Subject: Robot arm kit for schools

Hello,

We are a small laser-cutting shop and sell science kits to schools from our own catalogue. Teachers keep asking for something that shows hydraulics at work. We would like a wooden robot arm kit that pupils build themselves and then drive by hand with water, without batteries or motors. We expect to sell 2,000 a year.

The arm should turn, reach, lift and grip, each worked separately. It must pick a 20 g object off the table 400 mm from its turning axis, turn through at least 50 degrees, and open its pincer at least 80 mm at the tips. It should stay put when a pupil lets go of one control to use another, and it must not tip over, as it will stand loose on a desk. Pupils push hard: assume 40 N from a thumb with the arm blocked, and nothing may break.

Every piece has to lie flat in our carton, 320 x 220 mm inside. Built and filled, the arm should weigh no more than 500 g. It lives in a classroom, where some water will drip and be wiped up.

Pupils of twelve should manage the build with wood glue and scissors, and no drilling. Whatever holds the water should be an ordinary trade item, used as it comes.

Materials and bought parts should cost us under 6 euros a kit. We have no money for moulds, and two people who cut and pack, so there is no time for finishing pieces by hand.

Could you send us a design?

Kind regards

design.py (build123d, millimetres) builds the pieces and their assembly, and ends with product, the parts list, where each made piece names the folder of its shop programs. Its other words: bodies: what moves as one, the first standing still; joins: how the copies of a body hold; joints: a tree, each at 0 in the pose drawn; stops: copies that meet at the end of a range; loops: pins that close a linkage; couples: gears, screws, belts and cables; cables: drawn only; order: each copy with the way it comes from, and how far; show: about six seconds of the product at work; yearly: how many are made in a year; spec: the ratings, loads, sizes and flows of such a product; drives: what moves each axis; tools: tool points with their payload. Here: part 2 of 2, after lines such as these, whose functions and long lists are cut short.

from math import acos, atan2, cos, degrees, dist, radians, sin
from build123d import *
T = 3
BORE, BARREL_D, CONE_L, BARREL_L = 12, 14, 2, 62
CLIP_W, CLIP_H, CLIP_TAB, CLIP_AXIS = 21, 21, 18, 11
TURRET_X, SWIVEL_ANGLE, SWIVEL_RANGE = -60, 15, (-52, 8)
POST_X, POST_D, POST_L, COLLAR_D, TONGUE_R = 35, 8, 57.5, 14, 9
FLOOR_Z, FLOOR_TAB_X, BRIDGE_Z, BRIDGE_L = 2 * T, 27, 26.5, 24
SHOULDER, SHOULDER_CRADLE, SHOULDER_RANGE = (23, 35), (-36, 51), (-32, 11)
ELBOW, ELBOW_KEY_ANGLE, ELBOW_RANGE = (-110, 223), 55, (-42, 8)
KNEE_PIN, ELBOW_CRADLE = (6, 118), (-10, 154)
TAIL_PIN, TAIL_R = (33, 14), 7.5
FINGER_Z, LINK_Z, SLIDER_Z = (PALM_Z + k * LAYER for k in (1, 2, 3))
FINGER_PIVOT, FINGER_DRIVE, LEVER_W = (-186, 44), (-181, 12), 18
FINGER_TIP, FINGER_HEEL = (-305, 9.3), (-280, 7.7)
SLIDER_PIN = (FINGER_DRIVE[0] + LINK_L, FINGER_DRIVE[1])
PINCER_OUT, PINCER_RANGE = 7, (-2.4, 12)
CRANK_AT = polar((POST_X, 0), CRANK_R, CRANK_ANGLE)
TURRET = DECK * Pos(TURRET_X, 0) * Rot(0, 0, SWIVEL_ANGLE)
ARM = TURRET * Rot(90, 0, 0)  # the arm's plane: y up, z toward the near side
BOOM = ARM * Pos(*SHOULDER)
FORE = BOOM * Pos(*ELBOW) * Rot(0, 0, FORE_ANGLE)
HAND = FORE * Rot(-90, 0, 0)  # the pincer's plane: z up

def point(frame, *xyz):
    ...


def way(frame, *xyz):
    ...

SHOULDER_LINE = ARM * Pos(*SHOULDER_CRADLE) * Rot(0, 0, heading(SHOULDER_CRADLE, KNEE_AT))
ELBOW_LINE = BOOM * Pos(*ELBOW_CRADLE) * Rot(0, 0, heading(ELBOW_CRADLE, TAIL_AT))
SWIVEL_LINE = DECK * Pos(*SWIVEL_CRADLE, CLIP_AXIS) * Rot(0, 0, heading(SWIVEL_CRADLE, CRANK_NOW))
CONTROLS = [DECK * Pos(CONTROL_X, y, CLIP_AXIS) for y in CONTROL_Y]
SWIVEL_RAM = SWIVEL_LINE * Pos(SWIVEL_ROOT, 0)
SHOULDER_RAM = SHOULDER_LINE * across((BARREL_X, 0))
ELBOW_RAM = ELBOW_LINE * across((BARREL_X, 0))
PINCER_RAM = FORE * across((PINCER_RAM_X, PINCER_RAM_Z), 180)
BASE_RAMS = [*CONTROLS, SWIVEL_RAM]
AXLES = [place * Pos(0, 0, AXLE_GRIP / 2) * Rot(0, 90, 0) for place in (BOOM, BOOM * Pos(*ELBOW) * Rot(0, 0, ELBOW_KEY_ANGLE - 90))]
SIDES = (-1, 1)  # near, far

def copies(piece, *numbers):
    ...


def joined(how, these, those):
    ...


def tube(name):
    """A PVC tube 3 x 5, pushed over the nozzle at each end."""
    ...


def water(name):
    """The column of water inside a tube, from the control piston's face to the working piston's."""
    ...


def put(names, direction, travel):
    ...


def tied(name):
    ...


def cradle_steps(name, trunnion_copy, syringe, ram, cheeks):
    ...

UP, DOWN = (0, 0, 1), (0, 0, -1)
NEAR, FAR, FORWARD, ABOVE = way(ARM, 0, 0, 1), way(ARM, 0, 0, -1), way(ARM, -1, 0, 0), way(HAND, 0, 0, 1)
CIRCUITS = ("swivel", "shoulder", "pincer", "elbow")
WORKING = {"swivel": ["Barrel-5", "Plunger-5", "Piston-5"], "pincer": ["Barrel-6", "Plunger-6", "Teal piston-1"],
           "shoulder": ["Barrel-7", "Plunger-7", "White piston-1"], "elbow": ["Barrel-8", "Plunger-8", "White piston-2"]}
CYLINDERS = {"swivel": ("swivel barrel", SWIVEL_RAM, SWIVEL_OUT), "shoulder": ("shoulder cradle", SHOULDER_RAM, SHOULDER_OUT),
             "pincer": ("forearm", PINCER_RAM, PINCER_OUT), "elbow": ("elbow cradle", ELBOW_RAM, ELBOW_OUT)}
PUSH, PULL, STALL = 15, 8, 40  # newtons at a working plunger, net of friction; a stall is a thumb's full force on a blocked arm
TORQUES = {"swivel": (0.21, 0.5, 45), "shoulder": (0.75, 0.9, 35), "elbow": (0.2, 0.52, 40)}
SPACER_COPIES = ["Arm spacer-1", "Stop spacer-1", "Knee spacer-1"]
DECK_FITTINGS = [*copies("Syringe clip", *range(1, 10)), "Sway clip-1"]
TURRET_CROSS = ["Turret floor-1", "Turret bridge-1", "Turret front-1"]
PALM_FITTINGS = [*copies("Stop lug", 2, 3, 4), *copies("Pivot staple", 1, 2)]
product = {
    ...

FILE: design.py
    "joins": [
        *joined("glue", ["Deck-1"], [*copies("Foot rail", 1, 2), *DECK_FITTINGS, "Stop lug-1"]),
        *joined("glue", copies("Cross rail", 1, 2), [*copies("Foot rail", 1, 2), "Sole-1", "Deck-1"]),
        *joined("glue", ["Outrigger-1"], copies("Foot rail", 1, 2)),
        *joined("glue", ["Swivel post-1"], ["Deck-1", "Sole-1", *copies("Post collar", 1, 2, 3)]),
        *joined("glue", copies("Turret side", 1, 2), TURRET_CROSS),
        *joined("glue", ["Turret floor-1"], ["Crank pin-1", "Crank washer-1"]),
        *joined("glue", ["Crank pin-1"], copies("Crank washer", 1, 2)),
        *joined("glue", ["Shoulder trunnion-1"], copies("Cradle cheek", 1, 2)),
        *joined("glue", ["Elbow trunnion-1"], copies("Cradle cheek", 3, 4)),
        *joined("glue", copies("Boomerang plate", 1, 2), SPACER_COPIES),
        *joined("glue", copies("Forearm plate", 1, 2), ["Forearm shelf-1", "Cross plate-1", "Palm-1"]),
        ["Cross plate-1", "Forearm shelf-1", "glue"],
        *joined("glue", ["Palm-1"], PALM_FITTINGS),
        *[[plate, f"Pivot staple-{n}", "glue"] for n, plate in enumerate([*copies("Finger", 1, 2), *copies("Pincer link", 1, 2)], 3)],
        # These push fits only locate: a key takes a flange's pull across its slot, and the slider lies on its links with the T-slot's shoulders round the thumb disc.
        *joined("press", ["Deck-1"], copies("Flange key", *range(1, 6))),
        ["Plunger-6", "Slider-1", "press"],
        *[[f"Axle-{n}", f"Wedge-{n}", "press"] for n in (1, 2)],
        *joined("tie", ["Cable tie-1"], ["Plunger-5", "Rod eye-1"]),
        *joined("tie", ["Cable tie-2"], ["Plunger-7", "Knee yoke-1"]),
        *joined("tie", ["Cable tie-3"], ["Plunger-8", "Tail yoke-1"]),
        *joined("tie", ["Barrel tie-1"], ["Barrel-6", "Palm-1"]),
    ],
    "joints": [
        {"name": "swivel", "type": "hinge", "on": "base", "moves": "turret", "at": point(TURRET, POST_X, 0, FLOOR_Z + T / 2), "axis": UP, "range": SWIVEL_RANGE},
        {"name": "shoulder", "type": "hinge", "on": "turret", "moves": "upper arm", "at": point(BOOM, 0, 0), "axis": FAR, "range": SHOULDER_RANGE},
        {"name": "elbow", "type": "hinge", "on": "upper arm", "moves": "forearm", "at": point(FORE, 0, 0), "axis": NEAR, "range": ELBOW_RANGE},
        {"name": "pincer", "type": "slide", "on": "forearm", "moves": "pincer ram", "at": point(PINCER_RAM, BARREL_L, 0), "axis": way(PINCER_RAM, 1, 0, 0), "range": PINCER_RANGE},
        {"name": "swivel sway", "type": "hinge", "on": "base", "moves": "swivel barrel", "at": point(SWIVEL_LINE, 0, 0), "axis": UP},
        {"name": "swivel stroke", "type": "slide", "on": "swivel barrel", "moves": "swivel ram", "at": point(SWIVEL_RAM, BARREL_L, 0), "axis": way(SWIVEL_RAM, 1, 0, 0)},
        {"name": "shoulder trunnion", "type": "hinge", "on": "turret", "moves": "shoulder cradle", "at": point(SHOULDER_LINE, 0, 0), "axis": NEAR},
        {"name": "shoulder stroke", "type": "slide", "on": "shoulder cradle", "moves": "shoulder ram", "at": point(SHOULDER_RAM, BARREL_L, 0), "axis": way(SHOULDER_RAM, 1, 0, 0)},
        {"name": "elbow trunnion", "type": "hinge", "on": "upper arm", "moves": "elbow cradle", "at": point(ELBOW_LINE, 0, 0), "axis": NEAR},
        {"name": "elbow stroke", "type": "slide", "on": "elbow cradle", "moves": "elbow ram", "at": point(ELBOW_RAM, BARREL_L, 0), "axis": way(ELBOW_RAM, 1, 0, 0)},
        *[{"name": f"{name} finger pivot", "type": "hinge", "on": "forearm", "moves": f"{name} finger", "at": point(HAND, FINGER_PIVOT[0], side * FINGER_PIVOT[1], FINGER_Z), "axis": ABOVE}
          for name, side in zip(("near", "far"), SIDES)],
        *[{"name": f"{name} link pivot", "type": "hinge", "on": "pincer ram", "moves": f"{name} link", "at": point(HAND, SLIDER_PIN[0], side * SLIDER_PIN[1], SLIDER_Z), "axis": ABOVE}
          for name, side in zip(("near", "far"), SIDES)],
        *[{"name": f"{name} plunger", "type": "slide", "on": "base", "moves": f"{name} control", "at": point(place, BARREL_L, 0), "axis": [1, 0, 0]} for name, place in zip(CIRCUITS, CONTROLS)],
    ],
    "loops": [
        {"between": ["swivel ram", "turret"], "at": point(TURRET, *CRANK_AT, CLIP_AXIS), "axis": UP},
        {"between": ["shoulder ram", "upper arm"], "at": point(BOOM, *KNEE_PIN), "axis": NEAR},
        {"between": ["elbow ram", "forearm"], "at": point(FORE, *TAIL_PIN), "axis": NEAR},
        *[{"between": [f"{name} link", f"{name} finger"], "at": point(HAND, FINGER_DRIVE[0], side * FINGER_DRIVE[1], LINK_Z), "axis": ABOVE} for name, side in zip(("near", "far"), SIDES)],
    ],
    "couples": [{"follows": f"{name} plunger", "drive": stroke, "ratio": -1, "cable": True}
                for name, stroke in zip(CIRCUITS, ("swivel stroke", "shoulder stroke", "pincer", "elbow stroke"))],
    # Each axis meets a wooden stop before its working plunger reaches its barrel's bead, however full the circuit is
    "stops": [{"joint": "swivel", "at": SWIVEL_RANGE[1], "between": ["Crank washer-1", "Stop lug-1"]},
              {"joint": "shoulder", "at": SHOULDER_RANGE[1], "between": ["Boomerang plate-1", "Turret bridge-1"]},
              *[{"joint": "elbow", "at": end, "between": ["Forearm plate-1", "Stop spacer-1"]} for end in ELBOW_RANGE],
              {"joint": "pincer", "at": PINCER_RANGE[0], "between": ["Finger-1", "Finger-2"]},
              {"joint": "pincer", "at": PINCER_RANGE[1], "between": ["Plunger-6", "Stop lug-4"]}],
    # No motor and no controller: each working syringe is fed by a hand on its control plunger, and the drag of a circuit's two pistons keeps the pose.
    # A bought pinch clamp, loose on the shoulder's tube and not drawn, backs up the drag there
    "drives": [
        *[{"joint": joint, "by": WORKING[joint][:2], "rated": rated, "peak": peak, "speed": speed} for joint, (rated, peak, speed) in TORQUES.items()],
        {"joint": "pincer", "by": WORKING["pincer"][:2], "rated": PULL, "peak": PUSH, "speed": 15},
    ],
    "tools": [{"on": "Palm-1", "at": point(HAND, (FINGER_TIP[0] + FINGER_HEEL[0]) / 2, 0, FINGER_Z), "payload_kg": 0.02}],
    # No electrics. The supply is the hand on four control syringes, 2 bar at work and 3.5 at a stall; each has a tube of its own to its working syringe.
    # The first four cables are those tubes, 3 mm in the bore, and the last four the water in them
    "cables": [*map(tube, CIRCUITS), *map(water, CIRCUITS)],
    # Each working syringe is filled and bled on the bench, nozzle up, with its tube on, and goes in tube first. The tubes are joined to the control syringes last.
    "order": [
        {"put": copies("Foot rail", 1, 2)},
        {"group": "base floor", "steps": [{"put": ["Sole-1"]}, put(copies("Cross rail", 1, 2), UP, 10)]},
        put(["@base floor"], UP, 25),
        put(["Outrigger-1"], UP, 25),
        put(["Deck-1"], UP, 10),
        put(DECK_FITTINGS, UP, 10),
        {"group": "post", "steps": [{"put": ["Swivel post-1"]}, put(["Post collar-1"], UP, 36), put(["Post collar-2"], UP, 33)]},
        put(["@post"], UP, 28),
        *[put([f"Barrel-{n}", f"Plunger-{n}", f"Piston-{n}"], way(BASE_RAMS[n - 1], 1, 0, 0), 80) for n in (5, 1, 2, 3, 4)],
        put([*copies("Flange key", *range(1, 6)), "Stop lug-1"], UP, 25),
        cradle_steps("shoulder cylinder", "Shoulder trunnion-1", WORKING["shoulder"], SHOULDER_RAM, copies("Cradle cheek", 1, 2)),
        {"group": "turret box", "steps": [
            {"put": ["Turret side-2"]}, put(["Turret floor-1", "Turret bridge-1"], NEAR, 10), put(["Crank pin-1"], UP, 10), put(["Crank washer-1"], DOWN, 6),
            put(["@shoulder cylinder"], NEAR, 10), put(["Turret side-1"], NEAR, 10), put(["Turret front-1"], FORWARD, 10)]},
        put(["@turret box"], UP, 40),
        put(["Post collar-3"], UP, 30),
        put(["Rod eye-1"], UP, 15),
        put(["Crank washer-2"], UP, 10),
        tied("Cable tie-1"),
        cradle_steps("elbow cylinder", "Elbow trunnion-1", WORKING["elbow"], ELBOW_RAM, copies("Cradle cheek", 3, 4)),
        {"group": "boomerang", "steps": [
            {"put": ["Boomerang plate-2"]}, put([*SPACER_COPIES, "Knee yoke-1"], NEAR, 10), put(["@elbow cylinder"], NEAR, 10), put(["Boomerang plate-1"], NEAR, 10)]},
        {"put": ["@boomerang"], "path": [way(SHOULDER_LINE, 0, -10, 0), way(ARM, 22, 12, 0), way(ARM, 15, 60, 0)]},
        put(["Axle-1"], NEAR, 55),
        put(["Wedge-1"], way(AXLES[0], 0, 0, 1), 20),
        tied("Cable tie-2"),
        {"group": "pincer cylinder", "steps": [{"put": ["Forearm shelf-1"]}, put(["Cross plate-1"], ABOVE, 10), put(WORKING["pincer"], way(PINCER_RAM, 1, 0, 0), 15)]},
        {"group": "linkage", "steps": [
            {"put": copies("Finger", 1, 2)}, put(copies("Pincer link", 1, 2), ABOVE, 10), put(copies("Pivot staple", 3, 4), ABOVE, 10),
            put(["Slider-1"], ABOVE, 10), put(copies("Pivot staple", 5, 6), ABOVE, 10)]},
        {"group": "forearm and pincer", "steps": [
            {"put": ["Forearm plate-2"]}, put(["Palm-1", "Tail yoke-1"], NEAR, 10), put(["@pincer cylinder"], NEAR, 10), put(["Forearm plate-1"], NEAR, 10),
            put(copies("Stop lug", 2, 3, 4), ABOVE, 15), tied("Barrel tie-1"), put(["@linkage"], ABOVE, 15), put(copies("Pivot staple", 1, 2), ABOVE, 10)]},
        put(["@forearm and pincer"], way(ELBOW_LINE, 0, 1, 0), 70),
        {"group": "elbow axle", "steps": [{"put": ["Axle-2"]}, put(["Elbow disc-1"], FAR, 55)]},
        put(["@elbow axle"], NEAR, 55),
        put(["Elbow disc-2"], FAR, 12),
        put(["Wedge-2"], way(AXLES[1], 0, 0, 1), 20),
        tied("Cable tie-3"),
    ],
    "show": [
        {"move": {"pincer": 12, "elbow": -10}, "seconds": 0.8},
        {"move": {"shoulder": -21, "elbow": 4}, "seconds": 1.2},
        {"move": {"pincer": -1}, "seconds": 0.6},
        {"move": {"shoulder": 0, "elbow": -28}, "seconds": 1.2},
        {"move": {"swivel": -50}, "seconds": 1.2},
        {"move": {"shoulder": -15, "elbow": 4}, "seconds": 1},
        {"move": {"pincer": 12}, "seconds": 0.6},
        {"move": {"swivel": 0, "shoulder": 0, "elbow": 0, "pincer": 0}, "seconds": 1.2},
    ],
    "spec": {
        "grams": 400,
        "loads": [{"on": "Crank pin-1", "newtons": STALL, "way": [0, 1, 0]},
                  {"on": "Knee yoke-1", "newtons": STALL, "way": way(SHOULDER_RAM, 1, 0, 0)},
                  {"on": "Tail yoke-1", "newtons": STALL, "way": way(ELBOW_RAM, 1, 0, 0)},
                  {"on": "Palm-1", "newtons": 0.5, "way": DOWN},
                  *[{"joint": joint, "newton_metres": peak} for joint, (_, peak, _) in TORQUES.items()]],
        "flows": [{"of": "water", "bar": 3.5, "bore": 1.2, "in": point(control, -T, 0), "out": point(CYLINDERS[name][1], -T, 0)} for name, control in zip(CIRCUITS, CONTROLS)],
    },
}
